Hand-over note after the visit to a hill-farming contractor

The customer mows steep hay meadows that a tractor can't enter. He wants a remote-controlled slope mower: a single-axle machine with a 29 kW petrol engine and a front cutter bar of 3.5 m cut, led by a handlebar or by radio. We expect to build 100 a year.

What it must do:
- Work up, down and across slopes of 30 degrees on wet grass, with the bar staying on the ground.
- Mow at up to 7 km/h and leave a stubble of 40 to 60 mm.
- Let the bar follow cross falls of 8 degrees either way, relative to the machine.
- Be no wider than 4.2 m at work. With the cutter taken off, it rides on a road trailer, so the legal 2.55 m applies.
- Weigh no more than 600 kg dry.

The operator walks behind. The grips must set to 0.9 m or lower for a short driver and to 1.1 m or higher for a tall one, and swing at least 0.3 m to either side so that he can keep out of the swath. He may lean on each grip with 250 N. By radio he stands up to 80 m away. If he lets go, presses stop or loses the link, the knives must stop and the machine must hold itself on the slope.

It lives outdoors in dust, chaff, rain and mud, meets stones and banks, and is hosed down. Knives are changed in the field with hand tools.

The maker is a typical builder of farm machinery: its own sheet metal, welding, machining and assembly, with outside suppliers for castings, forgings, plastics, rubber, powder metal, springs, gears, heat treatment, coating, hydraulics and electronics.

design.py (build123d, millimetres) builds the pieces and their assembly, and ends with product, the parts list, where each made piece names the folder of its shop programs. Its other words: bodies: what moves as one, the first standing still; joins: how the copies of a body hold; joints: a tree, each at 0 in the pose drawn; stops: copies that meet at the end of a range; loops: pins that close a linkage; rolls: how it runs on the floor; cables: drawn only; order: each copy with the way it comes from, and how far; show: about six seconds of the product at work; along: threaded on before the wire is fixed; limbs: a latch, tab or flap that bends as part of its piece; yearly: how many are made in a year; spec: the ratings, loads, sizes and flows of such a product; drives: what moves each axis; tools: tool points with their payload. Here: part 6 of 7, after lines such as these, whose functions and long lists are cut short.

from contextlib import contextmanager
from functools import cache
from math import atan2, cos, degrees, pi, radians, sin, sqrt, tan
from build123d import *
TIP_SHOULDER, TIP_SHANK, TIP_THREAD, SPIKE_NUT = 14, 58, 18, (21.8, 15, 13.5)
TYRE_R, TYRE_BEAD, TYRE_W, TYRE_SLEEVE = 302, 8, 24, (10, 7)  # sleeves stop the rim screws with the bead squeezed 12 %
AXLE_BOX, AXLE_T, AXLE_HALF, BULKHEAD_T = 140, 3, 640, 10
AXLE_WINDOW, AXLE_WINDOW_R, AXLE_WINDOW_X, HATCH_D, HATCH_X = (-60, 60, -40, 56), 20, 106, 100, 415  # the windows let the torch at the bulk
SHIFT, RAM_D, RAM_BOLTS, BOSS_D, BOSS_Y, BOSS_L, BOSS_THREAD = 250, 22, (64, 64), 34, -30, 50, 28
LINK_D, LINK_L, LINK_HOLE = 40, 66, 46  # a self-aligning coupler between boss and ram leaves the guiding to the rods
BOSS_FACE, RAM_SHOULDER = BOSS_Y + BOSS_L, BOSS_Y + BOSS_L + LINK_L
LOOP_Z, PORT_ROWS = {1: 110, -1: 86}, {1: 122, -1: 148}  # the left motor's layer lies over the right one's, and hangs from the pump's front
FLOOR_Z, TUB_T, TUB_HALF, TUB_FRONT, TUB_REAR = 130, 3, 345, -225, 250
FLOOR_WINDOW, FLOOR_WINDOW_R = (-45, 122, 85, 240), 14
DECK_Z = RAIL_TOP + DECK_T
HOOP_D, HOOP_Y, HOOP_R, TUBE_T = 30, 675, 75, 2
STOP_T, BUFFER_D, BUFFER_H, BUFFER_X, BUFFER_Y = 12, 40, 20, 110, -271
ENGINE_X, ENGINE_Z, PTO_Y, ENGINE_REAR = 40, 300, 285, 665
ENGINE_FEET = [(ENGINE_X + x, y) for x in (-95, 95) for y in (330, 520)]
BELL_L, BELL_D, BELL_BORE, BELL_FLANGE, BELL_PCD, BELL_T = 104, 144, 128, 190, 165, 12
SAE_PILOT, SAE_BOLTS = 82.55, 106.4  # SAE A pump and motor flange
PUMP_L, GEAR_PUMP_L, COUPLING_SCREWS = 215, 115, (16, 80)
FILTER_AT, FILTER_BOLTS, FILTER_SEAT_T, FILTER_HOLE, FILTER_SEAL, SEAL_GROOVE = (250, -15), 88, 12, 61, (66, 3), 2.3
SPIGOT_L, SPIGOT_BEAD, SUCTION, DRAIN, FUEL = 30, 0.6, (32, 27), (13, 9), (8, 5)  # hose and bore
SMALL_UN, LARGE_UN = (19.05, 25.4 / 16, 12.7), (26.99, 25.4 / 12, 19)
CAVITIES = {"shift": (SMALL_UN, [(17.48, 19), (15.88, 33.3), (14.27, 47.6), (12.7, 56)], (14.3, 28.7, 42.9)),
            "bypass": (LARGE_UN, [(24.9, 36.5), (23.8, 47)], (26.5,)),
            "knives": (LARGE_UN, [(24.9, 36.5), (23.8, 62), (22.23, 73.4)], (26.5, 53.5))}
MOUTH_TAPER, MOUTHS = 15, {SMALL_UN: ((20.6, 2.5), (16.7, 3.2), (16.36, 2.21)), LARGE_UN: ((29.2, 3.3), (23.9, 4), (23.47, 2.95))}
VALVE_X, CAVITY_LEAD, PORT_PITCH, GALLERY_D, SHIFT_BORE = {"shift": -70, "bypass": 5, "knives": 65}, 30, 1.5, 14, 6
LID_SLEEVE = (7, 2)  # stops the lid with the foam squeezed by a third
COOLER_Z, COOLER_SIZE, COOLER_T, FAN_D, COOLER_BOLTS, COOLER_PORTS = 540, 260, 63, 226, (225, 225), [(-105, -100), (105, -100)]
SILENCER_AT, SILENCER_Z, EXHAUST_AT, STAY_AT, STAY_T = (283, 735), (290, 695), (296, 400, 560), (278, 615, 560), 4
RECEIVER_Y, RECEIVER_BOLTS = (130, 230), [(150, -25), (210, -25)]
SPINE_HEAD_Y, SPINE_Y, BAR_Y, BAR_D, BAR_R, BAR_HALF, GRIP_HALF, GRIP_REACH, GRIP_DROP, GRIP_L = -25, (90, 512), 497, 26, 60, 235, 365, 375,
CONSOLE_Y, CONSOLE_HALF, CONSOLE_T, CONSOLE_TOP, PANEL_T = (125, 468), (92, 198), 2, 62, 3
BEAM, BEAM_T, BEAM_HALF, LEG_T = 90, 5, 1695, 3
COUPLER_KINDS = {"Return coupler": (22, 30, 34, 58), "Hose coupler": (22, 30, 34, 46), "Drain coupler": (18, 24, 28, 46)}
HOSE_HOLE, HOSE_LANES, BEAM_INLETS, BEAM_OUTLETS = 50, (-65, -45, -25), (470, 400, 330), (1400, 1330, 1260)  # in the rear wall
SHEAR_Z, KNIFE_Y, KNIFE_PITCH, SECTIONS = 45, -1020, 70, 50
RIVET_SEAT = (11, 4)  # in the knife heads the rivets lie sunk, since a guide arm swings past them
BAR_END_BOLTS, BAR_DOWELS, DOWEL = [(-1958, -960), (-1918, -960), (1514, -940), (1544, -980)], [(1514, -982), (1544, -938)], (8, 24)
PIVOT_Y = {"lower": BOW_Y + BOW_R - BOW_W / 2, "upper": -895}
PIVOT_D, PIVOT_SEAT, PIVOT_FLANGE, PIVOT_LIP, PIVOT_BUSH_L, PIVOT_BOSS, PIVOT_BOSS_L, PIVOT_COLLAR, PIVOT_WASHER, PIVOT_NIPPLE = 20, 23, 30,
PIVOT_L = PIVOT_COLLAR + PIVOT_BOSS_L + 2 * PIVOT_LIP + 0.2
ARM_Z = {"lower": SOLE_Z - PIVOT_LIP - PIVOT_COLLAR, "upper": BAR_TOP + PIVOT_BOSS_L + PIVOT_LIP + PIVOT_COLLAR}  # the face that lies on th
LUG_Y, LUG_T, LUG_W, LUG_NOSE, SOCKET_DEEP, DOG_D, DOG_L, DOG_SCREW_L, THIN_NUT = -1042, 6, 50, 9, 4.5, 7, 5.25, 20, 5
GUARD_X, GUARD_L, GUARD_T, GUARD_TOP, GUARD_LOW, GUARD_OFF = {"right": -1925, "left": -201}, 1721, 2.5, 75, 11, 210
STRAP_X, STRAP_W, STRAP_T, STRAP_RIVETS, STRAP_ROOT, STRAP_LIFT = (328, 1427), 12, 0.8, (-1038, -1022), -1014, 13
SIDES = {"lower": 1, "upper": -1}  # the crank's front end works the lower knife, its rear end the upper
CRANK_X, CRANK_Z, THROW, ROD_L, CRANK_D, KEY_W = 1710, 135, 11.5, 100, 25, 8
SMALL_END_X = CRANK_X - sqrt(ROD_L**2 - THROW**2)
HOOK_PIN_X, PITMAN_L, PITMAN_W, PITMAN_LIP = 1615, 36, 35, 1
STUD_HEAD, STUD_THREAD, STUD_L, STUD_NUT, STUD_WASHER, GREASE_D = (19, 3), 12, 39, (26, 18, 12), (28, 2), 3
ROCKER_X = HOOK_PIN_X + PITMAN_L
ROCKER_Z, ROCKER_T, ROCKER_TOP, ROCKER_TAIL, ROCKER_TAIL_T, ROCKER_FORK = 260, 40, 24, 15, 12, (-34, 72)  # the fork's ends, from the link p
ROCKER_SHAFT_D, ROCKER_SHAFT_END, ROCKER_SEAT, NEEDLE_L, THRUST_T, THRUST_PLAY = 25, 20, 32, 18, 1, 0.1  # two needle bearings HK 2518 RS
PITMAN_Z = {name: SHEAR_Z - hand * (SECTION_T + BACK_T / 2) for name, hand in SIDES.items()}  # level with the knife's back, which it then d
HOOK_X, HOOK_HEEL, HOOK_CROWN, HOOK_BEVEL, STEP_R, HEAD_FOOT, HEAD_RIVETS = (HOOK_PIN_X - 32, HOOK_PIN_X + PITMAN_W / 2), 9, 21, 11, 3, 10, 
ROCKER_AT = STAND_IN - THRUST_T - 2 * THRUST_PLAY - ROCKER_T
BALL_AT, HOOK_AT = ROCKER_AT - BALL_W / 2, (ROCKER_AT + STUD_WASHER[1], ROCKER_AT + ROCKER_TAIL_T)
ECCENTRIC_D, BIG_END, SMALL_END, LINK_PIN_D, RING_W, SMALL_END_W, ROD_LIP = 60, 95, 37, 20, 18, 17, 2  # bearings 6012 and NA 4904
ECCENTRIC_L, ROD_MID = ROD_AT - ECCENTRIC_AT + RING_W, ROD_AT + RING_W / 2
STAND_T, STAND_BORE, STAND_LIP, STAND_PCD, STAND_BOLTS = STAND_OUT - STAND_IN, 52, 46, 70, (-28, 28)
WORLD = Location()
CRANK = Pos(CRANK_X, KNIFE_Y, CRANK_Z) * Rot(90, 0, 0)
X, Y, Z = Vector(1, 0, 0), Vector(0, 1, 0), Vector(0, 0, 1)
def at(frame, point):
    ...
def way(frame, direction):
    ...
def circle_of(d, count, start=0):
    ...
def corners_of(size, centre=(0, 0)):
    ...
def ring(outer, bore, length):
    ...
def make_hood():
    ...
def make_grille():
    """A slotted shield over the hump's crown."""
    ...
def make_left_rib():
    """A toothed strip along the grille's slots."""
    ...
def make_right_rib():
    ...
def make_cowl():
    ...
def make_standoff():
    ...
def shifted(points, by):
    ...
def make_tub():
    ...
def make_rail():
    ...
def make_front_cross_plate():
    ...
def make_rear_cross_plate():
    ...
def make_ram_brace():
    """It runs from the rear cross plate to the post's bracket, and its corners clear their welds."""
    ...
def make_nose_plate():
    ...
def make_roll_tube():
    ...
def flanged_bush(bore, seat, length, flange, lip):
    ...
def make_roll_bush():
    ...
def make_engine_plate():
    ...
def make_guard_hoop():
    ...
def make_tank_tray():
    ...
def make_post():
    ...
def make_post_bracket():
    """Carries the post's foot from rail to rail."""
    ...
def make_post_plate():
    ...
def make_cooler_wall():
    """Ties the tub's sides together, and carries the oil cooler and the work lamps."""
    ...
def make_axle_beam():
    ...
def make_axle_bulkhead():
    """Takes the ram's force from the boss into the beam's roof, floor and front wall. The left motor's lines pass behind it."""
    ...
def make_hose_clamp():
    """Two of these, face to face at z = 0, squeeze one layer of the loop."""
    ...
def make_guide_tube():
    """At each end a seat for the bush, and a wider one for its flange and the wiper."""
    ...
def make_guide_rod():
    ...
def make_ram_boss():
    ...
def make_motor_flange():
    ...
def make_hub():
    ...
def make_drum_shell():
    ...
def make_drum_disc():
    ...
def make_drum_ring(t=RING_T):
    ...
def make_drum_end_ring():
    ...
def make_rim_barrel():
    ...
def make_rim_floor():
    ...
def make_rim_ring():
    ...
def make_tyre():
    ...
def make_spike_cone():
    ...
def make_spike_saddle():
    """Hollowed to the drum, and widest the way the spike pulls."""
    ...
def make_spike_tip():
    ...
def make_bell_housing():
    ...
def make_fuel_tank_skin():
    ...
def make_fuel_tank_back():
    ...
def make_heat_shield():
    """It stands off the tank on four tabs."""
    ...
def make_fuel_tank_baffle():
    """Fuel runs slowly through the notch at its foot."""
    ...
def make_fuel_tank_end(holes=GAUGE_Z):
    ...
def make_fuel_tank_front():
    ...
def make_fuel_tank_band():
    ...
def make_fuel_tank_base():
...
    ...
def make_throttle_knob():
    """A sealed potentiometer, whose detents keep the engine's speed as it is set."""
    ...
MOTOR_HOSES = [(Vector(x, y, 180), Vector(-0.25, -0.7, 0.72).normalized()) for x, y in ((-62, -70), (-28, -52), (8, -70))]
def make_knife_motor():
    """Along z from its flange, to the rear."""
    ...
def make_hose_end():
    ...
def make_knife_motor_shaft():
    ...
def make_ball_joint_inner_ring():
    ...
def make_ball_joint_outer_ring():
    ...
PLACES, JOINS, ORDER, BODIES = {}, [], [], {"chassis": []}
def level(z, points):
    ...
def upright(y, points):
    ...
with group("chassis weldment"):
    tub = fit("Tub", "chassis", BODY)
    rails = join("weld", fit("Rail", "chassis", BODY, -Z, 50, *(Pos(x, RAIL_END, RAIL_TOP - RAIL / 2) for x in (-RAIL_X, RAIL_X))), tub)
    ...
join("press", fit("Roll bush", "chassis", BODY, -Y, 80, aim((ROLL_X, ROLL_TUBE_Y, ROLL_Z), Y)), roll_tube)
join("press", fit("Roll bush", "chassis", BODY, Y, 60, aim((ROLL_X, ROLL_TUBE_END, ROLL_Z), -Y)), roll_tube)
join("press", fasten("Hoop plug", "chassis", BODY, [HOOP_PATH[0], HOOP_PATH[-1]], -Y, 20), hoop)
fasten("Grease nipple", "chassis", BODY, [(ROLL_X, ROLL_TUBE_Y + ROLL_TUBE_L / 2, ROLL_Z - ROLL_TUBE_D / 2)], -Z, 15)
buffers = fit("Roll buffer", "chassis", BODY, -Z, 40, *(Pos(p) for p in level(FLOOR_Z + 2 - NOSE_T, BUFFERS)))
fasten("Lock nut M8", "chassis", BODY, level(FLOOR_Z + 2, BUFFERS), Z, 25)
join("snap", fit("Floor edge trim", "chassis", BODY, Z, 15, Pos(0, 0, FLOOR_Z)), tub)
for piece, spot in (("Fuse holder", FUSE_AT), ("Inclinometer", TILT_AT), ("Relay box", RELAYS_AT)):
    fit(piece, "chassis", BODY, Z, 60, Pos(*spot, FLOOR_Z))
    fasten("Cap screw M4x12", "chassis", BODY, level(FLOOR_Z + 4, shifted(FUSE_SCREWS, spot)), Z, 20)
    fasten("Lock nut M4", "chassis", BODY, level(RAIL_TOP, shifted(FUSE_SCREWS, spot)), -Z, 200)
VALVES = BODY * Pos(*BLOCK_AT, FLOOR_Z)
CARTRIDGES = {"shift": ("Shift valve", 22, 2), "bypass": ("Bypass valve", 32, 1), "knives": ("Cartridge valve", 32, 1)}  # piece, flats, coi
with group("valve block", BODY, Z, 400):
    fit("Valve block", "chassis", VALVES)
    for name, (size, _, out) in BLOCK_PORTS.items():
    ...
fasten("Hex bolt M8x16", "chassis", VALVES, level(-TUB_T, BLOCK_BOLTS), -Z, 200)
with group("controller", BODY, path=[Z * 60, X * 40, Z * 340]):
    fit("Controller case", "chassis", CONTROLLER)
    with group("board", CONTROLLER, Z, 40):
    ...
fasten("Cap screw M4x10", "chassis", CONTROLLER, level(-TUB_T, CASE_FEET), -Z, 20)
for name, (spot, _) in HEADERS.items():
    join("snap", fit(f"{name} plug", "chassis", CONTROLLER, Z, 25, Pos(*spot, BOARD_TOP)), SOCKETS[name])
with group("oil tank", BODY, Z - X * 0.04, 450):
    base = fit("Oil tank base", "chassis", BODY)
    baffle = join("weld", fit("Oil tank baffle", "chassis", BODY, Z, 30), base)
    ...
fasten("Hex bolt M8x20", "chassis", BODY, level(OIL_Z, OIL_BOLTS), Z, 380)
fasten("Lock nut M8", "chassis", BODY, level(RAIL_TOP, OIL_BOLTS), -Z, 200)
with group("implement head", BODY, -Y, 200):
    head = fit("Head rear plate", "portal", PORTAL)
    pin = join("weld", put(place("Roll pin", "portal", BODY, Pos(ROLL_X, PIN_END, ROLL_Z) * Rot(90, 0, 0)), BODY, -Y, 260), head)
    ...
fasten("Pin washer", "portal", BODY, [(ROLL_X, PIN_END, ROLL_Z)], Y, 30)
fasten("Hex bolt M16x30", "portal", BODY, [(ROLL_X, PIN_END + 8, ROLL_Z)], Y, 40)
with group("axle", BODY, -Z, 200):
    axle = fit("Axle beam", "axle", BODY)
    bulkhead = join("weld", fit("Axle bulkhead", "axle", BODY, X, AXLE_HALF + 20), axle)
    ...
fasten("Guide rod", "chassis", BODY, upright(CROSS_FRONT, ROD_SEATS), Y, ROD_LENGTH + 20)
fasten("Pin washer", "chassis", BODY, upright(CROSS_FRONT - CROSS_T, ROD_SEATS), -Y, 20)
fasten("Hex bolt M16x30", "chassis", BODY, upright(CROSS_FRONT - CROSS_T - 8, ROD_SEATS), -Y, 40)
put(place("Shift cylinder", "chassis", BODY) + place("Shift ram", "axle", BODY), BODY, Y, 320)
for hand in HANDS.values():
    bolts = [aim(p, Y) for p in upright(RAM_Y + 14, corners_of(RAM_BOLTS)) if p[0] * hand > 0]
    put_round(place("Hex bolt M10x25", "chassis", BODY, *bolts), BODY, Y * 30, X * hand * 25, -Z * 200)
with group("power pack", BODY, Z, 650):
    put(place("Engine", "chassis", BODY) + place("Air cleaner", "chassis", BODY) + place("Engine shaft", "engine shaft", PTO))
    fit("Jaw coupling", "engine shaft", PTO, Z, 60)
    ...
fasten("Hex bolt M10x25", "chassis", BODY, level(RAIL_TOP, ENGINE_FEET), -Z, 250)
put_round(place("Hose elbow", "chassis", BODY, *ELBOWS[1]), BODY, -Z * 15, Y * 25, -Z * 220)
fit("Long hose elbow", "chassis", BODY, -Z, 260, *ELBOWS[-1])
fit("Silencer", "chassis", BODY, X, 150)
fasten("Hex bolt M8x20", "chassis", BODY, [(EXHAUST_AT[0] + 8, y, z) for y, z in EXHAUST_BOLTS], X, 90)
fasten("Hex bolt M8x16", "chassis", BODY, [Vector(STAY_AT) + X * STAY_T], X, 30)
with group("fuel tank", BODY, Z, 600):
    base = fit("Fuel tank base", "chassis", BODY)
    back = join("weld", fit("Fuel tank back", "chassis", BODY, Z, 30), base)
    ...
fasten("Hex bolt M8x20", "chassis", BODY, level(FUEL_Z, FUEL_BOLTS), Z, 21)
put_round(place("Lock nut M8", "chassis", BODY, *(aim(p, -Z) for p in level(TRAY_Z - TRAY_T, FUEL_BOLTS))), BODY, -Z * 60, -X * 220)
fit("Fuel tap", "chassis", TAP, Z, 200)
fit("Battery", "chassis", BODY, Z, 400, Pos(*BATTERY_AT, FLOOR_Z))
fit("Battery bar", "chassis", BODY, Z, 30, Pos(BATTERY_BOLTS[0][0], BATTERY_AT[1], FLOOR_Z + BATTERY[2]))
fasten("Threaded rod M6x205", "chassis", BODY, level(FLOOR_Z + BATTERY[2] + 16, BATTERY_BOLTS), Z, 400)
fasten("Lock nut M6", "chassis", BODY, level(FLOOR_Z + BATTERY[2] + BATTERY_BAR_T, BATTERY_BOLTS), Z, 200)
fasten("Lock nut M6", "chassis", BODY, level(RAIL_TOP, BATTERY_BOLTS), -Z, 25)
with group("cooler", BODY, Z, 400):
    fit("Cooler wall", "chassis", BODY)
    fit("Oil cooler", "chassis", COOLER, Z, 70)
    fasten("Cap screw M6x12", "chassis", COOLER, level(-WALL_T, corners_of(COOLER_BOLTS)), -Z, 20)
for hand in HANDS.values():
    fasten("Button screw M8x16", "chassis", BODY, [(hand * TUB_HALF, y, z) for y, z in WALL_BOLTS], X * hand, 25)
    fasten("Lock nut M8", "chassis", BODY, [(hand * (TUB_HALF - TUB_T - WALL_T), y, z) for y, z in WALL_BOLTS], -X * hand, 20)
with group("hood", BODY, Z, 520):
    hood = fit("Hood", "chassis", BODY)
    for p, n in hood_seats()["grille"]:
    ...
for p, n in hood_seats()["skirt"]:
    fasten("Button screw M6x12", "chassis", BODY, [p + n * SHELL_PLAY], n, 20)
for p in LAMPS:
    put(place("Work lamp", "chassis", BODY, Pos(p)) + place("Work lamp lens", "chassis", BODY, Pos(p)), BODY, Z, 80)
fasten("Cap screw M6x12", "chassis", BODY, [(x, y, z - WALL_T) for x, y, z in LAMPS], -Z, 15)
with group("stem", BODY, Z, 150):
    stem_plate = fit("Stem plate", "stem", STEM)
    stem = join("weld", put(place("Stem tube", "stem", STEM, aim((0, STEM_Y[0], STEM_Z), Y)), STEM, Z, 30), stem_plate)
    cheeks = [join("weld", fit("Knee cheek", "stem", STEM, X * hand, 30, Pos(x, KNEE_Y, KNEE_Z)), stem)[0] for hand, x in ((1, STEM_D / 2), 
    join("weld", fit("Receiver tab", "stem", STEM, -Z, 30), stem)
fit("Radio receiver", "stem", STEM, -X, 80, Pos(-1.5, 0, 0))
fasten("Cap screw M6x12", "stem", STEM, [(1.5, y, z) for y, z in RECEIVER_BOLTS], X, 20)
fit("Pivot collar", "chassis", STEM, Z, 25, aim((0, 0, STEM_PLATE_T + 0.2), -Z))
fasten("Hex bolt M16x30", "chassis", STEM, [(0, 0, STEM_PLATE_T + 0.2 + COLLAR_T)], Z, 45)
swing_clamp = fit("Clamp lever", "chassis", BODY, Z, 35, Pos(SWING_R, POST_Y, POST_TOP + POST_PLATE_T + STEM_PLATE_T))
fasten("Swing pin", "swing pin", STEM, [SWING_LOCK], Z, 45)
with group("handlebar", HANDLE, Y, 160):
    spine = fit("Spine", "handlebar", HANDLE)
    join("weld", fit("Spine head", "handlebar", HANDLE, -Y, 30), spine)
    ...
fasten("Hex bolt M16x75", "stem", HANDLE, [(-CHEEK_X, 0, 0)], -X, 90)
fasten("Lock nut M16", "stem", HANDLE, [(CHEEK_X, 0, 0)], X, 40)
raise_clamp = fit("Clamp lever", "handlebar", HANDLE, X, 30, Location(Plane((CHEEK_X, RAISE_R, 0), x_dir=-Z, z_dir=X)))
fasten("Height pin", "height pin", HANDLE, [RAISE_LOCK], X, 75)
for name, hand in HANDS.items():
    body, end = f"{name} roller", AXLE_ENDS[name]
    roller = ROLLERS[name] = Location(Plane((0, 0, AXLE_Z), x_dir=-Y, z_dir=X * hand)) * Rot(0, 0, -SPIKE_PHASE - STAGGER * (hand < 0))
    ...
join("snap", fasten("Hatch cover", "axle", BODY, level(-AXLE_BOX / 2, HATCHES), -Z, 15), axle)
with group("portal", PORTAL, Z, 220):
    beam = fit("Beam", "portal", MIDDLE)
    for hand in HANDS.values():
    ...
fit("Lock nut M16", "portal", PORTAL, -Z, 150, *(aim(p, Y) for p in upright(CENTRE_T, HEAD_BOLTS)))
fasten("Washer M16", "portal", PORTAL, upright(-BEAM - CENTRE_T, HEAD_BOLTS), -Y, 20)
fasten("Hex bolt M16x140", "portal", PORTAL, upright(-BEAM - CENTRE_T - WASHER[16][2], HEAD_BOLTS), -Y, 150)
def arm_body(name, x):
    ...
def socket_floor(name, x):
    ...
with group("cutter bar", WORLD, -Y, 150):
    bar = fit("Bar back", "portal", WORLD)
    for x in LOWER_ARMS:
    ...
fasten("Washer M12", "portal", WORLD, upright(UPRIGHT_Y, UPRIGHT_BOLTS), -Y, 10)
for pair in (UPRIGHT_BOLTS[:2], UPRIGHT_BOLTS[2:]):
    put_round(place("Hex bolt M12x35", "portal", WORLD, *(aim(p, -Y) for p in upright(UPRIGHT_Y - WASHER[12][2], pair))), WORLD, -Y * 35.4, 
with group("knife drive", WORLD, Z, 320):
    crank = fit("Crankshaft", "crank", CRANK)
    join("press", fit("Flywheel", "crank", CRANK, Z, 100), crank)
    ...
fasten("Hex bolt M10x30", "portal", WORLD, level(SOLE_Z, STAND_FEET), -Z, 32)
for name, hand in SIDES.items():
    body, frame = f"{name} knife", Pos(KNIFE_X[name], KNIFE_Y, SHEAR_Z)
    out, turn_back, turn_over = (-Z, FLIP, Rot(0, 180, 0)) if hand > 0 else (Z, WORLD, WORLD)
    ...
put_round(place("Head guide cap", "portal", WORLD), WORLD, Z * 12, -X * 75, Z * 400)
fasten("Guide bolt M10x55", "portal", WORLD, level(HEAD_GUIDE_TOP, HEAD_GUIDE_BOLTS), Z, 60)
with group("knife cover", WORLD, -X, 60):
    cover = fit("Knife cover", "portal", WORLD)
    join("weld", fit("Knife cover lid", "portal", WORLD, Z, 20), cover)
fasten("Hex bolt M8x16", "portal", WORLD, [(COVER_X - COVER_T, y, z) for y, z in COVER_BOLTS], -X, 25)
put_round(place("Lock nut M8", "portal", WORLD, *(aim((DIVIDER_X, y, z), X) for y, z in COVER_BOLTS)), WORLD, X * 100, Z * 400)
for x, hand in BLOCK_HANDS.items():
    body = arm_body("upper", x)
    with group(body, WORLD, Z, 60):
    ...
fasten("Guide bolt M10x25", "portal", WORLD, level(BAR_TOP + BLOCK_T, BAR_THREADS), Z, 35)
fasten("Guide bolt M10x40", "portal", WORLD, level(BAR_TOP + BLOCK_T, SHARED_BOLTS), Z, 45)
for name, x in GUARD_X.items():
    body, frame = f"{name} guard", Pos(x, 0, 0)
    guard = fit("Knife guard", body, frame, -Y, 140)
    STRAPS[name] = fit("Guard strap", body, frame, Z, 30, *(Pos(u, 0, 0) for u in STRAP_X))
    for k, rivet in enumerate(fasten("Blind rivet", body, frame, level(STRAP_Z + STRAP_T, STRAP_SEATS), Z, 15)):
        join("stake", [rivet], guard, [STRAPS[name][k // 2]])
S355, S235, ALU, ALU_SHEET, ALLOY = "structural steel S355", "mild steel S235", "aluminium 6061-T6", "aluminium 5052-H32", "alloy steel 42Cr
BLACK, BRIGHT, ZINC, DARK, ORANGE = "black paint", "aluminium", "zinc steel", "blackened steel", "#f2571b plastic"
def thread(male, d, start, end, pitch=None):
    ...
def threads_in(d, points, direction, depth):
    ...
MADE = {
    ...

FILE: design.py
    (ALU_SHEET, BRIGHT): ["Rim barrel", "Rim ring", "Rim floor", "Oil tank base", "Oil tank shell", "Oil tank side", "Oil tank port side", "Oil tank baffle", "Filter seat",
                          "Fuel tank base", "Fuel tank back", "Fuel tank skin", "Fuel tank end", "Fuel tank front", "Fuel tank baffle", "Fuel tank band", "Heat shield",
                          "Controller lid", "Leg skin", "Leg outer wall", "Leg inner wall", "Centre plate", "Saddle plate", "Coupler shelf"],
    (ALU, BRIGHT): ["Beam", "Foot", "Bell housing", "Suction spigot", "Drain spigot", "Fuel spigot", "Tank boss", "Filler neck", "Valve block", "Controller case", "Crank cap", "Motor lantern"],
    ("ASA", ORANGE): ["Hood", "Cowl"],
    ("ASA", "#2b2c2f plastic"): ["Grille"],
    (ALU_SHEET, "#77797c paint"): ["Left rib", "Right rib"],
    ("acetal (POM)", "black plastic"): ["Hose clamp"],
    ("PA6-GF30", "black plastic"): ["Spike cone"],
    ("PVC", "#ee3f22 plastic"): ["Knife guard"],
    ("rubber NR", "black rubber"): ["Tyre"],
    ("foam", "black rubber"): ["Controller gasket"],
    ("FR4", "green plastic"): ["Controller board"],
}
PIECES = {name: {"folder": name.lower().replace(" ", "_"), "material": material, "finish": finish} for (material, finish), names in MADE.items() for name in names}
PIECES["Guard strap"]["flexible"] = True
PIECES["Spike tip"]["threads"] = [thread(True, 10, (0, 0, -TIP_SHANK), (0, 0, -TIP_SHANK + TIP_THREAD))]
PIECES["Pitman stud"]["threads"] = [thread(True, STUD_THREAD, (0, 0, STUD_SHANK + STUD_RELIEF[1]), (0, 0, STUD_L)), thread(False, 6, (0, 0, STUD_L), (0, 0, STUD_L - NIPPLE_THREAD))]

# Every screw in a tapped hole goes in with medium thread locker, which the joins have no word for
STANDARDS = {"Hex bolt": "ISO4017", "Guide bolt": "ISO4017", "Cap screw": "ISO4762", "Button screw": "ISO7380", "Jam nut": "ISO4035", "Lock nut": "ISO10511", "Washer": "ISO7089",
             "Set screw": "ISO4026", "Threaded rod": "ROD", "Nylon washer": "NYLON"}
for name in PLACES:
    kind, _, size = name.rpartition(" ")
    if kind in STANDARDS:
        PIECES[name] = {"bought": f"{STANDARDS[kind]} {size}", **({"finish": DARK} if kind == "Guide bolt" else {})}


def bought(unit, *parts, material="steel", threads=None):
    """parts: (piece, finish, grams), and its material if that differs; the threads are the first one's."""
    for k, (piece, finish, grams, *own) in enumerate(parts):
        PIECES[piece] = {"bought": unit, "finish": finish, "material": own[0] if own else material, "grams": grams, **({"threads": threads} if threads and not k else {})}


bought("V-twin petrol engine 993 cm3, 29 kW at 3600 rpm, injection 12 V 8 A, electronic governor 1400 to 3600 rpm by 0 to 5 V, 12 V starter, 50 A alternator", ("Engine", "#26272a paint", 54300), ("Air cleaner", "#3c3e42 plastic", 2000, "PP"),
       ("Engine shaft", "steel", 700, "steel"),
       material="aluminium", threads=threads_in(10, level(DECK_Z, ENGINE_FEET), Z, 26) + threads_in(10, upright(PTO_Y, shifted(circle_of(BELL_PCD, 4, 45), (ENGINE_X, ENGINE_Z))), Y, 26)
       + threads_in(8, [(EXHAUST_AT[0], y, z) for y, z in EXHAUST_BOLTS], -X, 20) + threads_in(8, [STAY_AT], -X, 16))
bought("exhaust silencer with header, stay and heat shield", ("Silencer", "stainless steel", 5500))
bought("jaw coupling size 28, keyed", ("Jaw coupling", "steel", 1500), threads=threads_in(6, [(COUPLING_D / 2, 0, z) for z in COUPLING_SCREWS], -X, 18.5))
bought("tandem swash-plate pump 2 x 7 cm3, 250 bar, with charge pump, brake release valve and five 12 V 1 A solenoids", ("Travel pump", "grey paint", 12900), ("Pump shaft", "steel", 700),
       threads=threads_in(10, level(PUMP_END, circle_of(SAE_BOLTS, 2, 90)), -Z, 22)
       + [thread(True, UNION_D, tip, tip + Y * (UNION_L + 3), PORT_PITCH) for tip in (Vector(wheel_port(hand, line)) - Y * PORT_L for hand in PORT_ROWS for line in ("outer", "inner"))])
for piece, hand, grams in (("Hose elbow", 1, 150), ("Long hose elbow", -1, 165)):
    bought(f"crimped 90 degree hose end DN10, nut M18x1.5, drop {elbow_drop(hand)}", (piece, ZINC, grams), threads=[thread(False, UNION_D, (0, 0, UNION_L), (0, 0, 0), PORT_PITCH)])
# The travel pump's splined through-drive turns the gear pump; its shaft is left out
bought("gear pump 12 cm3, 210 bar, SAE A, with priority outlet 3 l/min and its 100 bar relief valve", ("Gear pump", BRIGHT, 4100), material="aluminium")
bought("orbital wheel motor 315 cm3, 1000 Nm, with tapered roller bearings, spring-applied brake, case drain and speed pickup", ("Wheel motor", BLACK, 16500), ("Wheel motor shaft", "steel", 2800))
PIECES["Wheel motor shaft"]["threads"] = [thread(True, 30, (0, 0, HUB_END - 2), (0, 0, HUB_END + 24), 2)]
bought("flanged lock nut M30x2", ("Hub nut", ZINC, 210), threads=[thread(False, 30, (0, 0, 0), (0, 0, 20), 2)])
bought("hydraulic cylinder 40/22 x 250 with load-holding valve and position sensor", ("Shift ram", "chrome", 1050), ("Shift cylinder", BLACK, 3600),
       threads=[thread(True, 16, (0, RAM_TIP, 0), (0, RAM_SHOULDER, 0))])
bought("self-aligning rod coupler M16, 18 kN", ("Rod coupler", ZINC, 480), threads=[thread(True, 16, (0, 0, 0), (0, 0, -RAM_STUD)), *threads_in(16, [(0, 0, LINK_L)], -Z, BOSS_THREAD)])
bought("hydraulic gear motor 30 cm3, 210 bar, SAE A", ("Knife motor", BLACK, 4200), ("Knife motor shaft", "steel", 450),
       threads=[thread(False, 18, start, start - direction * 14, 1.5) for start, direction in MOTOR_HOSES])
bought("crimped hose end with stud M18x1.5", ("Hose end", ZINC, 160), threads=[thread(True, 18, (0, 0, 0), (0, 0, -12), 1.5)])
bought("oil cooler 0.2 kW/K with 2 bar bypass and fan 12 V 80 W", ("Oil cooler", "black plastic", 4800), material="aluminium", threads=threads_in(6, level(0, corners_of(COOLER_BOLTS)), Z, 14))
bought("tank-top return filter 10 um with bypass, 80 l/min", ("Return filter", BLACK, 750), material="aluminium")
PIECES["Filter seal"] = {"bought": "ORING {}x{}".format(*FILTER_SEAL), "material": "rubber NBR"}

for name, unit, grams in (("shift", "4/3 solenoid cartridge valve, tandem centre, 15 l/min, two coils 12 V 1 A, cavity 08-4", 480),
                          ("bypass", "solenoid-vented relief cartridge valve 210 bar, normally open, 90 l/min, 12 V 1 A, cavity 12-2", 520),
                          ("knives", "3/2 piloted solenoid cartridge valve, 60 l/min, 12 V 1 A, cavity 12-3", 580)):
    size, piece = CAVITIES[name][0], CARTRIDGES[name][0]
    bought(unit, (piece, DARK, grams), (piece + " seal", "black rubber", 1, "rubber NBR"), threads=[thread(True, size[0], (0, 0, -MOUTHS[size][1][1]), (0, 0, cage_start(name)), size[1])])
for size, hose_stud, plug in ((22, ("Hose stud", ZINC, 95), ("Port plug", ZINC, 48)), (14, ("Small hose stud", ZINC, 45), ("Small port plug", ZINC, 18))):
    shank = [thread(True, size, (0, 0, 0), (0, 0, 3 - PORT_SIZES[size][0]), PORT_PITCH)]
    bought(f"hose stud M{size}x1.5 with seal, 24 degree cone", hose_stud, threads=shank)
    bought(f"port plug M{size}x1.5 with seal", plug, threads=shank)
for unit, *part in (("oil drain plug with magnet", "Drain plug", ZINC, 26), ("oil sight glass", "Sight glass", BRIGHT, 15), ("oil level switch with thermistor", "Oil sensor", "brass", 70),
                    ("fuel tap with strainer", "Fuel tap", ZINC, 80), ("tank breather with filter, splash baffle", "Breather", ZINC, 70), ("adjustable elbow with 13 mm hose tail", "Drain elbow", ZINC, 75)):
    bought(f"{unit} and seal, M16x1.5", part, threads=[thread(True, 16, (0, 0, 0), (0, 0, -10), PORT_PITCH)])
bought("flanged lock nut DIN 6926 M10", ("Spike nut", ZINC, 14), threads=[thread(False, 10, (0, 0, 0), (0, 0, SPIKE_NUT[2]))])
for piece, kind, grams in (("Hose coupler", "1/2 inch, socket", 520), ("Return coupler", "1/2 inch, plug", 520), ("Drain coupler", "3/8 inch, socket", 340)):
    d = COUPLER_KINDS[piece][0]
    bought(f"flat-face coupler ISO 16028, {kind} on a bulkhead stud M{d}x1.5", (piece, ZINC, grams), threads=[thread(True, d, (0, 0, 0), (0, 0, -34), 1.5)])
for d, grams in ((22, 24), (18, 13)):
    bought(f"thin nut M{d}x1.5", (f"Thin nut M{d}", ZINC, grams), threads=[thread(False, d, (0, 0, 0), (0, 0, 8), 1.5)])
bought("thin nut M12x1", ("Thin nut M12", ZINC, 3), threads=[thread(False, 12, (0, 0, 0), (0, 0, 4), 1)])
bought("vented filler cap M48x2 with seal and roll-over valve", ("Filler cap", BRIGHT, 110), material="aluminium", threads=[thread(True, 48, (0, 0, 0), (0, 0, -14), 2)])
bought("closed filler cap M48x2 with seal", ("Oil cap", BRIGHT, 100), material="aluminium", threads=[thread(True, 48, (0, 0, 0), (0, 0, -14), 2)])
bought("weld-on level gauge", ("Level gauge", BRIGHT, 180), material=ALU)
bought("lead battery 12 V 30 Ah", ("Battery", "black plastic", 9000), material="PP")
bought("fuse holder with 25 A main fuse", ("Fuse holder", "black plastic", 60), material="PA6")
bought("sealed relay box 12 V: start relay 70 A with 40 A fuse, engine relay 30 A with 15 A fuse", ("Relay box", "black plastic", 190), material="PA6")
bought("sealed junction block, 24 ways, 12 V 25 A", ("Junction block", "black plastic", 110), material="PA6")
bought("two-axis inclinometer 5 V, IP67", ("Inclinometer", "black plastic", 90), material="PA6")
for name, kind, grams in (("Machine", "AMPSEAL, 35 ways", 45), ("Console", "AMPSEAL, 23 ways", 32), ("Power", "DTP, 4 ways, 25 A", 25)):
    bought(f"sealed upright board header {kind}, with flange seal", (f"{name} header", "black plastic", grams), (f"{name} header seal", "black rubber", 1, "foam"), material="PBT-GF30",
           threads=threads_in(3, level(HEADER_LID, header_screws(name)), -Z, 5))
    bought(f"sealed plug {kind}", (f"{name} plug", "black plastic", grams), material="PA6")
bought("LED work lamp 12 V 10 W", ("Work lamp", BLACK, 260), ("Work lamp lens", "chrome", 25, "PC"), material="aluminium", threads=threads_in(6, [(0, 0, 0)], Z, 12))
bought("snap-in LED marker lamp 12 V 0.5 W", ("Nose lamp", "chrome", 10), material="PC")
bought("radio receiver 2.4 GHz, IP65, 100 m, 12 V, with two force-guided stop contacts and two operator contacts", ("Radio receiver", "black plastic", 500), material="PA6", threads=threads_in(6, [(0, y, z) for y, z in RECEIVER_BOLTS], -X, 12))
bought("emergency stop button 22 mm, two normally closed contacts 12 V 10 A", ("Stop button", "red plastic", 60), material="PA6", threads=[thread(True, 22, (0, 0, 0), (0, 0, -18), 1.5)])
bought("key switch 22 mm, off, on and start, 12 V 25 A", ("Key switch", "black plastic", 80), material="PA6", threads=[thread(True, 22, (0, 0, 0), (0, 0, -18), 1.5)])
bought("sealed four-pole toggle switch 12 mm, 12 V 5 A", ("Toggle switch", ZINC, 25), threads=[thread(True, 12, (0, 0, 0), (0, 0, -12), 1)])
bought("sealed potentiometer 5 kOhm with detents and knob, 12 mm bush", ("Throttle knob", "black plastic", 30), material="PA6", threads=[thread(True, 12, (0, 0, 0), (0, 0, -12), 1)])
bought("clamp-on handlebar switch pod with thumb potentiometer", ("Switch pod", "black plastic", 110), material="PA6")
bought("rubber grip for 26 mm tube", ("Grip", "black rubber", 60), material="rubber")
for piece, d in (("Hoop plug", HOOP_D), ("Bar plug", BAR_D)):
    bought(f"rubber plug for {d} mm tube", (piece, "black rubber", 8), material="rubber")
for unit, piece, grams in (("grommet 9 x 14 for 3 mm sheet", "Grommet", 1), ("grommet 45 x 50 for a 5 mm wall", "Hose grommet", 6), ("lead bush 5 x 8", "Lead bush", 1),
                           ("edge trim for 3 mm sheet, 620 long", "Floor edge trim", 16), ("edge trim for 3 mm sheet, 400 long", "Axle edge trim", 11),
                           ("blind grommet 100 for 3 mm sheet", "Hatch cover", 28)):
    bought(f"rubber {unit}", (piece, "black rubber", grams), material="rubber")
bought("bar-end hold-to-run switch, two contacts 12 V 3 A, with lever and expanding clamp plug", ("Bar end switch", BRIGHT, 70), ("Hold lever", "red plastic", 28, "PA6"), material="aluminium")
bought("clamp lever M12x20", ("Clamp lever", BLACK, 220), threads=[thread(True, 12, (0, 0, 0), (0, 0, -20))])
bought("ball lock pin 10 x 25", ("Swing pin", "stainless steel", 70), material="stainless steel")
bought("ball lock pin 10 x 55", ("Height pin", "stainless steel", 88), material="stainless steel")
bought("rubber buffer 40 x 20, stud M8x23", ("Roll buffer", "black rubber", 55), material="rubber", threads=[thread(True, 8, (0, 0, 0), (0, 0, 23))])
bought("flanged sintered bronze bush 40 x 46 x 40", ("Guide bush", "bronze", 125), material="sintered bronze")
bought("rod wiper 40 x 52 x 7", ("Rod wiper", "black rubber", 8), material="rubber NBR")
bought("grease nipple DIN 71412 A M6", ("Grease nipple", ZINC, 3), threads=[thread(True, 6, (0, 0, 0), (0, 0, -5.5))])
bought("spacer sleeve 6.4 x 10 x 7", ("Tyre sleeve", ZINC, 3))
bought("spacer sleeve 4.3 x 7 x 2", ("Lid sleeve", ZINC, 0.4))
bought("rubber buffer 16 x 15, M6 insert", ("Hood buffer", "black rubber", 8), material="rubber", threads=threads_in(6, [(0, 0, 0)], -Z, 11))
for piece, length, grams in (("Rivet", 10, 2.4), ("Lug rivet", 16, 3.3), ("Head rivet", 16, 3.3)):
    bought(f"round head rivet DIN 660 5x{length}", (piece, "steel", grams))
bought("blind rivet ISO 15983 4x8", ("Blind rivet", "stainless steel", 1), material="stainless steel")
for piece in ("Rivet", "Lug rivet", "Head rivet", "Blind rivet"):
    PIECES[piece]["set"] = True
PIECES["Dowel"] = {"bought": f"ISO2338 {DOWEL[0]}x{DOWEL[1]}"}
bought("dog point set screw ISO 4028 M10x20, hardened 45 H", ("Dog screw", DARK, 8), threads=[thread(True, 10, (0, 0, DOG_L), (0, 0, DOG_SCREW_L))])
bought("flanged wrapped bronze bush 20 x 23 x 11.5 with grease pockets", ("Pivot bush", "bronze", 13), material="bronze")
bought("hardened washer 10.5 x 30 x 3", ("Pivot washer", ZINC, 15))
bought("drawn cup needle bearing HK 2518 RS, 25 x 32 x 18", ("Needle bearing", "steel", 29))
bought("hardened thrust washer AS 2542, 25 x 42 x 1", ("Thrust washer", "steel", 7))
bought("parallel key DIN 6885 B 8x7x20", ("Eccentric key", "steel", 9))
bought("parallel key DIN 6885 A 8x7x20", ("Coupling key", "steel", 8))
bought("sealed ball bearing 6012 2RS C3, 60 x 95 x 18", ("Big end outer ring", "steel", 250), ("Big end inner ring", "steel", 180))
bought("sealed needle bearing NA 4904 2RS C3, 20 x 37 x 18", ("Small end outer ring", "steel", 55), ("Small end inner ring", "steel", 25))
bought("sealed spherical plain bearing GE 15 ES 2RS, 15 x 26 x 12", ("Ball joint outer ring", "steel", 14), ("Ball joint inner ring", "steel", 11))
bought("flange nut DIN 6923 M12, class 10", ("Pitman nut", ZINC, 19), threads=[thread(False, STUD_THREAD, (0, 0, 0), (0, 0, STUD_NUT[2]))])
bought("hardened washer 15.2 x 28 x 2", ("Pitman washer", ZINC, 7))
bought("sealed ball bearing 6205 2RS C3, 25 x 52 x 15", ("Main bearing outer ring", "steel", 80), ("Main bearing inner ring", "steel", 50))


def copies(piece, shape):
    return [spot * shape for spot in PLACES[piece]]


if __name__ == "__main__":
    assembly = Compound(children=[
        *copies("Tub", make_tub()),  # Tub
        *copies("Rail", make_rail()),  # Rail
        *copies("Engine plate", make_engine_plate()),  # Engine plate
        *copies("Front cross plate", make_front_cross_plate()),  # Front cross plate
        *copies("Rear cross plate", make_rear_cross_plate()),  # Rear cross plate
        *copies("Nose plate", make_nose_plate()),  # Nose plate
        *copies("Roll tube", make_roll_tube()),  # Roll tube
        *copies("Guard hoop", make_guard_hoop()),  # Guard hoop
        *copies("Battery frame", make_battery_frame()),  # Battery frame
        *copies("Post", make_post()),  # Post
        *copies("Post bracket", make_post_bracket()),  # Post bracket
        *copies("Ram brace", make_ram_brace()),  # Ram brace
        *copies("Post plate", make_post_plate()),  # Post plate
        *copies("Tank tray", make_tank_tray()),  # Tank tray
        *copies("Standoff", make_standoff()),  # Standoff
        *copies("Roll bush", make_roll_bush()),  # Roll bush
        *copies("Hoop plug", make_tube_plug(HOOP_D)),  # Hoop plug
        *copies("Grease nipple", make_grease_nipple()),  # Grease nipple
        *copies("Roll buffer", make_buffer(BUFFER_D, BUFFER_H, 8, 23)),  # Roll buffer
        *copies("Lock nut M8", make_lock_nut(8)),  # Lock nut M8
        *copies("Floor edge trim", make_edge_trim(FLOOR_WINDOW, FLOOR_WINDOW_R, TUB_T)),  # Floor edge trim
        *copies("Fuse holder", make_fuse_holder()),  # Fuse holder
        *copies("Cap screw M4x12", make_cap_screw(4, 12)),  # Cap screw M4x12
        *copies("Lock nut M4", make_lock_nut(4)),  # Lock nut M4
        *copies("Inclinometer", make_inclinometer()),  # Inclinometer
        *copies("Relay box", make_relay_box()),  # Relay box
        *copies("Valve block", make_valve_block()),  # Valve block
        *copies("Hose stud", make_hose_stud(22)),  # Hose stud
        *copies("Small hose stud", make_hose_stud(14)),  # Small hose stud
        *copies("Port plug", make_port_plug(22, 13, 27)),  # Port plug
        *copies("Small port plug", make_port_plug(14, 10, 19)),  # Small port plug
        *copies("Shift valve", make_cartridge_valve("shift", *CARTRIDGES["shift"][1:])),  # Shift valve
        *copies("Shift valve seal", make_o_ring(*MOUTHS[SMALL_UN][2])),  # Shift valve seal
        *copies("Bypass valve", make_cartridge_valve("bypass", *CARTRIDGES["bypass"][1:])),  # Bypass valve
        *copies("Bypass valve seal", make_o_ring(*MOUTHS[LARGE_UN][2])),  # Bypass valve seal
        *copies("Cartridge valve", make_cartridge_valve("knives", *CARTRIDGES["knives"][1:])),  # Cartridge valve
        *copies("Cartridge valve seal", make_o_ring(*MOUTHS[LARGE_UN][2])),  # Cartridge valve seal
        *copies("Hex bolt M8x16", make_hex_bolt(8, 16)),  # Hex bolt M8x16
        *copies("Controller case", make_controller_case()),  # Controller case
        *copies("Controller board", make_controller_board()),  # Controller board
        *copies("Machine header", make_header("Machine")),  # Machine header
        *copies("Machine header seal", make_header_seal("Machine")),  # Machine header seal
        *copies("Console header", make_header("Console")),  # Console header
        *copies("Console header seal", make_header_seal("Console")),  # Console header seal
        *copies("Power header", make_header("Power")),  # Power header
        *copies("Power header seal", make_header_seal("Power")),  # Power header seal
        *copies("Cap screw M3x8", make_cap_screw(3, 8)),  # Cap screw M3x8
        *copies("Controller gasket", make_controller_gasket()),  # Controller gasket
        *copies("Lid sleeve", ring(LID_SLEEVE[0], 4.3, LID_SLEEVE[1])),  # Lid sleeve
        *copies("Controller lid", make_controller_lid()),  # Controller lid
        *copies("Cap screw M4x10", make_cap_screw(4, 10)),  # Cap screw M4x10
        *copies("Machine plug", make_plug("Machine")),  # Machine plug
        *copies("Console plug", make_plug("Console")),  # Console plug
        *copies("Power plug", make_plug("Power")),  # Power plug
        *copies("Oil tank base", make_oil_tank_base()),  # Oil tank base
        *copies("Oil tank baffle", make_oil_tank_baffle()),  # Oil tank baffle
        *copies("Oil tank shell", make_oil_tank_shell()),  # Oil tank shell
        *copies("Oil tank port side", make_oil_tank_port_side()),  # Oil tank port side
        *copies("Oil tank side", make_oil_tank_side()),  # Oil tank side
        *copies("Suction spigot", make_spigot(*SUCTION)),  # Suction spigot
        *copies("Drain spigot", make_spigot(*DRAIN)),  # Drain spigot
        *copies("Tank boss", make_tank_boss()),  # Tank boss
        *copies("Filler neck", make_filler_neck()),  # Filler neck
        *copies("Filter seat", make_filter_seat()),  # Filter seat
        *copies("Sight glass", make_sight_glass()),  # Sight glass
        *copies("Drain plug", make_port_plug(16, 10, 22)),  # Drain plug
        *copies("Oil sensor", make_oil_sensor()),  # Oil sensor
        *copies("Oil cap", make_filler_cap()),  # Oil cap
        *copies("Breather", make_breather()),  # Breather
        *copies("Drain elbow", make_drain_elbow()),  # Drain elbow
        *copies("Filler cap", make_filler_cap()),  # Filler cap
        *copies("Filter seal", make_o_ring(*FILTER_SEAL)),  # Filter seal
        *copies("Return filter", make_return_filter()),  # Return filter
        *copies("Cap screw M6x16", make_cap_screw(6, 16)),  # Cap screw M6x16
        *copies("Hex bolt M8x20", make_hex_bolt(8, 20)),  # Hex bolt M8x20
        *copies("Head rear plate", make_head_rear_plate()),  # Head rear plate
        *copies("Roll pin", make_roll_pin()),  # Roll pin
        *copies("Head sleeve", make_head_sleeve()),  # Head sleeve
        *copies("Head front plate", make_head_front_plate()),  # Head front plate
        *copies("Stop plate", make_stop_plate()),  # Stop plate
        *copies("Pin washer", make_pin_washer()),  # Pin washer
        *copies("Hex bolt M16x30", make_hex_bolt(16, 30)),  # Hex bolt M16x30
        *copies("Axle beam", make_axle_beam()),  # Axle beam
        *copies("Axle bulkhead", make_axle_bulkhead()),  # Axle bulkhead
        *copies("Ram boss", make_ram_boss()),  # Ram boss
        *copies("Guide tube", make_guide_tube()),  # Guide tube
        *copies("Motor flange", make_motor_flange()),  # Motor flange
        *copies("Guide bush", make_guide_bush()),  # Guide bush
        *copies("Rod wiper", make_rod_wiper()),  # Rod wiper
        *copies("Axle edge trim", make_edge_trim(AXLE_WINDOW, AXLE_WINDOW_R, AXLE_T)),  # Axle edge trim
        *copies("Rod coupler", make_rod_coupler()),  # Rod coupler
        *copies("Hose clamp", make_hose_clamp()),  # Hose clamp
        *copies("Washer M6", make_washer(6)),  # Washer M6
        *copies("Hex bolt M6x65", make_hex_bolt(6, 65)),  # Hex bolt M6x65
        *copies("Guide rod", make_guide_rod()),  # Guide rod
        *copies("Shift cylinder", make_shift_cylinder()),  # Shift cylinder
        *copies("Shift ram", make_shift_ram()),  # Shift ram
        *copies("Hex bolt M10x25", make_hex_bolt(10, 25)),  # Hex bolt M10x25
        *copies("Engine", make_engine()),  # Engine
        *copies("Air cleaner", make_air_cleaner()),  # Air cleaner
        *copies("Engine shaft", make_engine_shaft()),  # Engine shaft
        *copies("Jaw coupling", make_jaw_coupling()),  # Jaw coupling
        *copies("Set screw M6x10", make_set_screw(6, 10)),  # Set screw M6x10
        *copies("Bell housing", make_bell_housing()),  # Bell housing
        *copies("Cap screw M10x30", make_cap_screw(10, 30)),  # Cap screw M10x30
        *copies("Travel pump", make_travel_pump()),  # Travel pump
        *copies("Pump shaft", make_pump_shaft()),  # Pump shaft
        *copies("Set screw M6x12", make_set_screw(6, 12)),  # Set screw M6x12
        *copies("Gear pump", make_gear_pump()),  # Gear pump
        *copies("Hose elbow", make_hose_elbow(1)),  # Hose elbow
        *copies("Long hose elbow", make_hose_elbow(-1)),  # Long hose elbow
        *copies("Silencer", make_silencer()),  # Silencer
        *copies("Fuel tank base", make_fuel_tank_base()),  # Fuel tank base
        *copies("Fuel tank back", make_fuel_tank_back()),  # Fuel tank back
        *copies("Fuel tank baffle", make_fuel_tank_baffle()),  # Fuel tank baffle
        *copies("Fuel tank skin", make_fuel_tank_skin()),  # Fuel tank skin
        *copies("Fuel tank front", make_fuel_tank_front()),  # Fuel tank front
        *copies("Fuel tank end", make_fuel_tank_end()),  # Fuel tank end
        *copies("Fuel tank band", make_fuel_tank_band()),  # Fuel tank band
        *copies("Fuel spigot", make_spigot(*FUEL)),  # Fuel spigot
        *copies("Heat shield", make_heat_shield()),  # Heat shield
        *copies("Level gauge", make_level_gauge()),  # Level gauge
        *copies("Fuel tap", make_fuel_tap()),  # Fuel tap
        *copies("Battery", make_battery()),  # Battery
        *copies("Battery bar", make_battery_bar()),  # Battery bar
        *copies("Threaded rod M6x205", make_threaded_rod(6, 205)),  # Threaded rod M6x205
        *copies("Lock nut M6", make_lock_nut(6)),  # Lock nut M6
        *copies("Cooler wall", make_cooler_wall()),  # Cooler wall
        *copies("Oil cooler", make_oil_cooler()),  # Oil cooler
        *copies("Cap screw M6x12", make_cap_screw(6, 12)),  # Cap screw M6x12
        *copies("Button screw M8x16", make_button_screw(8, 16)),  # Button screw M8x16
        *copies("Hood", make_hood()),  # Hood
        *copies("Nylon washer M5", make_nylon_washer(5)),  # Nylon washer M5
        *copies("Grille", make_grille()),  # Grille
        *copies("Left rib", make_left_rib()),  # Left rib
        *copies("Right rib", make_right_rib()),  # Right rib
        *copies("Button screw M5x16", make_button_screw(5, 16)),  # Button screw M5x16
        *copies("Lock nut M5", make_lock_nut(5)),  # Lock nut M5
        *copies("Button screw M6x12", make_button_screw(6, 12)),  # Button screw M6x12
        *copies("Hood buffer", make_buffer(16, 15, 6, -11)),  # Hood buffer
        *copies("Nose lamp", make_nose_lamp()),  # Nose lamp
        *copies("Work lamp", make_work_lamp()),  # Work lamp
        *copies("Work lamp lens", make_work_lamp_lens()),  # Work lamp lens
        *copies("Stem plate", make_stem_plate()),  # Stem plate
        *copies("Stem tube", make_stem_tube()),  # Stem tube
        *copies("Knee cheek", make_knee_cheek()),  # Knee cheek
        *copies("Receiver tab", make_receiver_tab()),  # Receiver tab
        *copies("Radio receiver", make_radio_receiver()),  # Radio receiver
        *copies("Pivot collar", make_pivot_collar()),  # Pivot collar
        *copies("Clamp lever", make_clamp_lever()),  # Clamp lever
        *copies("Swing pin", make_lock_pin(25)),  # Swing pin
        *copies("Spine", make_spine()),  # Spine
        *copies("Spine head", make_spine_head()),  # Spine head
        *copies("Console", make_console()),  # Console
        *copies("Control panel", make_control_panel()),  # Control panel
        *copies("Handle tube", make_handle_tube()),  # Handle tube
        *copies("Stop button", make_stop_button()),  # Stop button
        *copies("Thin nut M22", make_thin_nut(22, 30, 8)),  # Thin nut M22
        *copies("Key switch", make_key_switch()),  # Key switch
        *copies("Toggle switch", make_toggle_switch()),  # Toggle switch

        *copies("Throttle knob", make_throttle_knob()),  # Throttle knob
        *copies("Thin nut M12", make_thin_nut(12, 15, 4)),  # Thin nut M12
        *copies("Grommet", make_grommet(9, 14, PANEL_T)),  # Grommet
        *copies("Lead bush", make_lead_bush()),  # Lead bush
        *copies("Junction block", make_junction_block()),  # Junction block
        *copies("Cowl", make_cowl()),  # Cowl
        *copies("Switch pod", make_switch_pod()),  # Switch pod
        *copies("Grip", make_grip()),  # Grip
        *copies("Bar end switch", make_bar_end_switch()),  # Bar end switch
        *copies("Hold lever", make_hold_lever()),  # Hold lever
        *copies("Bar plug", make_tube_plug(BAR_D)),  # Bar plug
        *copies("Hex bolt M16x75", make_hex_bolt(16, 75)),  # Hex bolt M16x75
        *copies("Lock nut M16", make_lock_nut(16)),  # Lock nut M16
        *copies("Height pin", make_lock_pin(55)),  # Height pin
        *copies("Wheel motor", make_wheel_motor()),  # Wheel motor
        *copies("Wheel motor shaft", make_wheel_motor_shaft()),  # Wheel motor shaft
        *copies("Cap screw M12x30", make_cap_screw(12, 30)),  # Cap screw M12x30
        *copies("Hub", make_hub()),  # Hub
        *copies("Hub nut", make_hub_nut()),  # Hub nut
        *copies("Drum disc", make_drum_disc()),  # Drum disc
        *copies("Drum shell", make_drum_shell()),  # Drum shell
        *copies("Drum ring", make_drum_ring()),  # Drum ring
        *copies("Drum end ring", make_drum_end_ring()),  # Drum end ring
        *copies("Spike saddle", make_spike_saddle()),  # Spike saddle
        *copies("Spike cone", make_spike_cone()),  # Spike cone
        *copies("Spike tip", make_spike_tip()),  # Spike tip
        *copies("Spike nut", make_flange_nut(10, *SPIKE_NUT)),  # Spike nut
        *copies("Washer M14", make_washer(14)),  # Washer M14
        *copies("Hex bolt M14x30", make_hex_bolt(14, 30)),  # Hex bolt M14x30
        *copies("Tyre", make_tyre()),  # Tyre
        *copies("Tyre sleeve", ring(TYRE_SLEEVE[0], 6.4, TYRE_SLEEVE[1])),  # Tyre sleeve
        *copies("Rim barrel", make_rim_barrel()),  # Rim barrel
        *copies("Rim floor", make_rim_floor()),  # Rim floor
        *copies("Rim ring", make_rim_ring()),  # Rim ring
        *copies("Button screw M6x20", make_button_screw(6, 20)),  # Button screw M6x20
        *copies("Hatch cover", make_hatch_cover()),  # Hatch cover
        *copies("Beam", make_beam()),  # Beam
        *copies("Leg skin", make_leg_skin()),  # Leg skin
        *copies("Leg outer wall", make_leg_outer_wall()),  # Leg outer wall
        *copies("Leg inner wall", make_leg_inner_wall()),  # Leg inner wall
        *copies("Foot", make_foot()),  # Foot
        *copies("Centre plate", make_centre_plate()),  # Centre plate
        *copies("Saddle plate", make_saddle_plate()),  # Saddle plate
        *copies("Coupler shelf", make_coupler_shelf()),  # Coupler shelf
        *copies("Hose grommet", make_grommet(45, HOSE_HOLE, BEAM_T)),  # Hose grommet
        *copies("Return coupler", make_hose_coupler(*COUPLER_KINDS["Return coupler"])),  # Return coupler
        *copies("Hose coupler", make_hose_coupler(*COUPLER_KINDS["Hose coupler"])),  # Hose coupler
        *copies("Drain coupler", make_hose_coupler(*COUPLER_KINDS["Drain coupler"])),  # Drain coupler
        *copies("Thin nut M18", make_thin_nut(18, 24, 8)),  # Thin nut M18
        *copies("Washer M16", make_washer(16)),  # Washer M16
        *copies("Hex bolt M16x140", make_hex_bolt(16, 140)),  # Hex bolt M16x140
        *copies("Bar back", make_bar_back()),  # Bar back
        *copies("Guide bow", make_guide_bow()),  # Guide bow
        *copies("Pivot boss", make_pivot_boss()),  # Pivot boss
        *copies("Pivot bush", flanged_bush(PIVOT_D, PIVOT_SEAT, PIVOT_BUSH_L, PIVOT_FLANGE, PIVOT_LIP)),  # Pivot bush
        *copies("Pivot sleeve", make_pivot_sleeve()),  # Pivot sleeve
        *copies("Pivot washer", make_pivot_washer()),  # Pivot washer
        *copies("Lower guide arm", make_lower_guide_arm()),  # Lower guide arm
        *copies("Guide bolt M10x50", make_hex_bolt(10, 50)),  # Guide bolt M10x50
        *copies("Dog screw", make_dog_screw()),  # Dog screw
        *copies("Jam nut M10", make_thin_nut(10, 16, THIN_NUT)),  # Jam nut M10
        *copies("Guide bolt M10x25", make_hex_bolt(10, 25)),  # Guide bolt M10x25
        *copies("Skid", make_skid()),  # Skid
        *copies("Divider", make_divider()),  # Divider
        *copies("Divider sole", make_divider_sole()),  # Divider sole
        *copies("Upright", make_upright()),  # Upright
        *copies("Runner", make_runner()),  # Runner
        *copies("Drive base", make_drive_base()),  # Drive base
        *copies("Keel", make_keel()),  # Keel
        *copies("Heel", make_heel()),  # Heel
        *copies("Guard tube", make_guard_tube()),  # Guard tube
        *copies("Guard tube cap", make_guard_tube_cap()),  # Guard tube cap
        *copies("Shoe wall", make_shoe_wall()),  # Shoe wall
        *copies("Shoe floor", make_shoe_floor()),  # Shoe floor
        *copies("Dowel", make_dowel()),  # Dowel
        *copies("Head guide", make_head_guide()),  # Head guide
        *copies("Hex bolt M12x25", make_hex_bolt(12, 25)),  # Hex bolt M12x25
        *copies("Washer M12", make_washer(12)),  # Washer M12
        *copies("Hex bolt M12x35", make_hex_bolt(12, 35)),  # Hex bolt M12x35
        *copies("Crankshaft", make_crankshaft()),  # Crankshaft
        *copies("Flywheel", make_flywheel()),  # Flywheel
        *copies("Eccentric key", make_key(KEY_L, square=True)),  # Eccentric key
        *copies("Rocker shaft", make_rocker_shaft()),  # Rocker shaft
        *copies("Thrust washer", ring(42, ROCKER_SHAFT_D + 0.1, THRUST_T)),  # Thrust washer
        *copies("Connecting rod", make_connecting_rod()),  # Connecting rod
        *copies("Big end outer ring", ring(BIG_END, 77.6, RING_W)),  # Big end outer ring
        *copies("Big end inner ring", ring(77.5, ECCENTRIC_D, RING_W)),  # Big end inner ring
        *copies("Eccentric", make_eccentric()),  # Eccentric
        *copies("Small end outer ring", ring(SMALL_END, 25.05, SMALL_END_W)),  # Small end outer ring
        *copies("Small end inner ring", ring(25, LINK_PIN_D, RING_W)),  # Small end inner ring
        *copies("Lower rocker", make_rocker("lower")),  # Lower rocker
        *copies("Link pin", make_link_pin()),  # Link pin
        *copies("End washer", make_end_washer()),  # End washer
        *copies("Needle bearing", ring(ROCKER_SEAT, ROCKER_SHAFT_D + 0.03, NEEDLE_L)),  # Needle bearing
        *copies("Pitman", make_pitman()),  # Pitman
        *copies("Ball joint outer ring", make_ball_joint_outer_ring()),  # Ball joint outer ring
        *copies("Ball joint inner ring", make_ball_joint_inner_ring()),  # Ball joint inner ring
        *copies("Pitman stud", make_pitman_stud()),  # Pitman stud
        *copies("Pitman washer", ring(STUD_WASHER[0], SLOT_W, STUD_WASHER[1])),  # Pitman washer
        *copies("Pitman nut", make_flange_nut(STUD_THREAD, *STUD_NUT)),  # Pitman nut
        *copies("Crank spacer", make_crank_spacer()),  # Crank spacer
        *copies("Bearing stand", make_bearing_stand()),  # Bearing stand
        *copies("Main bearing outer ring", ring(STAND_BORE, 33.8, 15)),  # Main bearing outer ring
        *copies("Main bearing inner ring", ring(33.6, CRANK_D, 15)),  # Main bearing inner ring
        *copies("Upper rocker", make_rocker("upper")),  # Upper rocker
        *copies("Rear bearing stand", make_rear_bearing_stand()),  # Rear bearing stand
        *copies("Crank cap", make_crank_cap()),  # Crank cap
        *copies("Coupling key", make_key(KEY_L)),  # Coupling key
        *copies("Coupling sleeve", make_coupling_sleeve()),  # Coupling sleeve
        *copies("Set screw M6x6", make_set_screw(6, 6)),  # Set screw M6x6
        *copies("Motor lantern", make_motor_lantern()),  # Motor lantern
        *copies("Cap screw M6x70", make_cap_screw(6, 70)),  # Cap screw M6x70
        *copies("Knife motor", make_knife_motor()),  # Knife motor
        *copies("Knife motor shaft", make_knife_motor_shaft()),  # Knife motor shaft
        *copies("Hose end", make_hose_end()),  # Hose end
        *copies("Hex bolt M10x30", make_hex_bolt(10, 30)),  # Hex bolt M10x30
        *copies("Knife back", make_knife_back()),  # Knife back
        *copies("Knife section", make_knife_section()),  # Knife section
        *copies("Knife lug", make_knife_lug()),  # Knife lug
        *copies("Lower knife head", make_knife_head("lower")),  # Lower knife head
        *copies("Rivet", make_rivet(BACK_TOP)),  # Rivet
        *copies("Lug rivet", make_rivet(BACK_TOP + LUG_T)),  # Lug rivet
        *copies("Head rivet", make_rivet(BACK_TOP + HEAD_FOOT - RIVET_SEAT[1])),  # Head rivet
        *copies("Upper knife head", make_knife_head("upper")),  # Upper knife head
        *copies("Guide block", make_guide_block()),  # Guide block
        *copies("Head guide cap", make_head_guide_cap()),  # Head guide cap
        *copies("Guide bolt M10x55", make_hex_bolt(10, 55)),  # Guide bolt M10x55
        *copies("Knife cover", make_knife_cover()),  # Knife cover
        *copies("Knife cover lid", make_knife_cover_lid()),  # Knife cover lid
        *copies("Upper guide arm", make_upper_guide_arm()),  # Upper guide arm
        *copies("Lock nut M10", make_lock_nut(10)),  # Lock nut M10
        *copies("End guide arm", make_upper_guide_arm()),  # End guide arm
        *copies("Guide bolt M10x40", make_hex_bolt(10, 40)),  # Guide bolt M10x40
        *copies("Knife guard", make_knife_guard()),  # Knife guard
        *copies("Guard strap", make_guard_strap()),  # Guard strap
        *copies("Blind rivet", make_blind_rivet(GUARD_T + STRAP_T)),  # Blind rivet
    ])


def joint(name, kind, on, moves, frame, point, axis, **more):
    return {"name": name, "type": kind, "on": on, "moves": moves, "at": list(at(frame, point)), "axis": list(way(frame, axis)), **more}


def inside_port(name):
    p, n = port_mouth(name)
    return list(at(VALVES, p + n * 20))


# Each knife hangs on its first arm, and the others close parallelograms with it. Toward the ends of a stroke the knife swings back
# and the rocker's tail rises, both by about 1 mm; the pitman follows by 2 degrees in its ball joints, so that nothing slides.
KNIFE_JOINTS, LOOPS = [], []
for name, hand in SIDES.items():
    KNIFE_JOINTS += [joint(f"{name} rod", "hinge", "crank", f"{name} rod", CRANK, (0, hand * THROW, hand * ROD_MID), Z),
                     joint(f"{name} rocker", "hinge", "portal", f"{name} rocker", CRANK, (*ROCKER_PIVOT, hand * (ROCKER_AT + ROCKER_T / 2)), Z),
                     *(joint(arm_body(name, x), "hinge", "portal", arm_body(name, x), WORLD, (x, PIVOT_Y[name], ARM_Z[name] + hand * PIVOT_L / 2), Z) for x in ARMS[name])]
    (first, pin), *others = [(arm_body(name, x), Vector(socket_floor(name, x)) - Z * hand * SOCKET_DEEP / 2) for x in ARMS[name]]
    KNIFE_JOINTS.append(joint(f"{name} knife", "hinge", first, f"{name} knife", WORLD, pin, Z))
    tail, hook = ([x, KNIFE_Y - hand * BALL_AT, PITMAN_Z[name]] for x in (ROCKER_X, HOOK_PIN_X))
    KNIFE_JOINTS.append(joint(f"{name} pitman", "ball", f"{name} rocker", f"{name} pitman", WORLD, tail, X, range={"tilt": [-8, 8], "lean": [-8, 8], "turn": [-3, 3]}))
    LOOPS += [{"between": [f"{name} rod", f"{name} rocker"], "at": list(at(CRANK, (SMALL_END_X - CRANK_X, 0, hand * ROD_MID))), "axis": [0, 1, 0]},
              {"between": [f"{name} pitman", f"{name} knife"], "type": "ball", "at": hook},
              *({"between": [f"{name} knife", arm], "at": list(pin), "axis": [0, 0, 1]} for arm, pin in others)]
STRAP_LIMBS = {name: [f"{name} strap {k}" for k in (1, 2)] for name in GUARD_X}
LEVEL = {"portal roll": 0}  # the portal follows the ground, and stays level where that is flat
STRAPS_UP = {limb: STRAP_LIFT for limbs in STRAP_LIMBS.values() for limb in limbs}

product = {
    "name": "Remote-controlled slope mower, 29 kW, 3.5 m portal bar",
    "yearly": 100,
    "pieces": PIECES,

    "bodies": BODIES,
    "joins": JOINS,
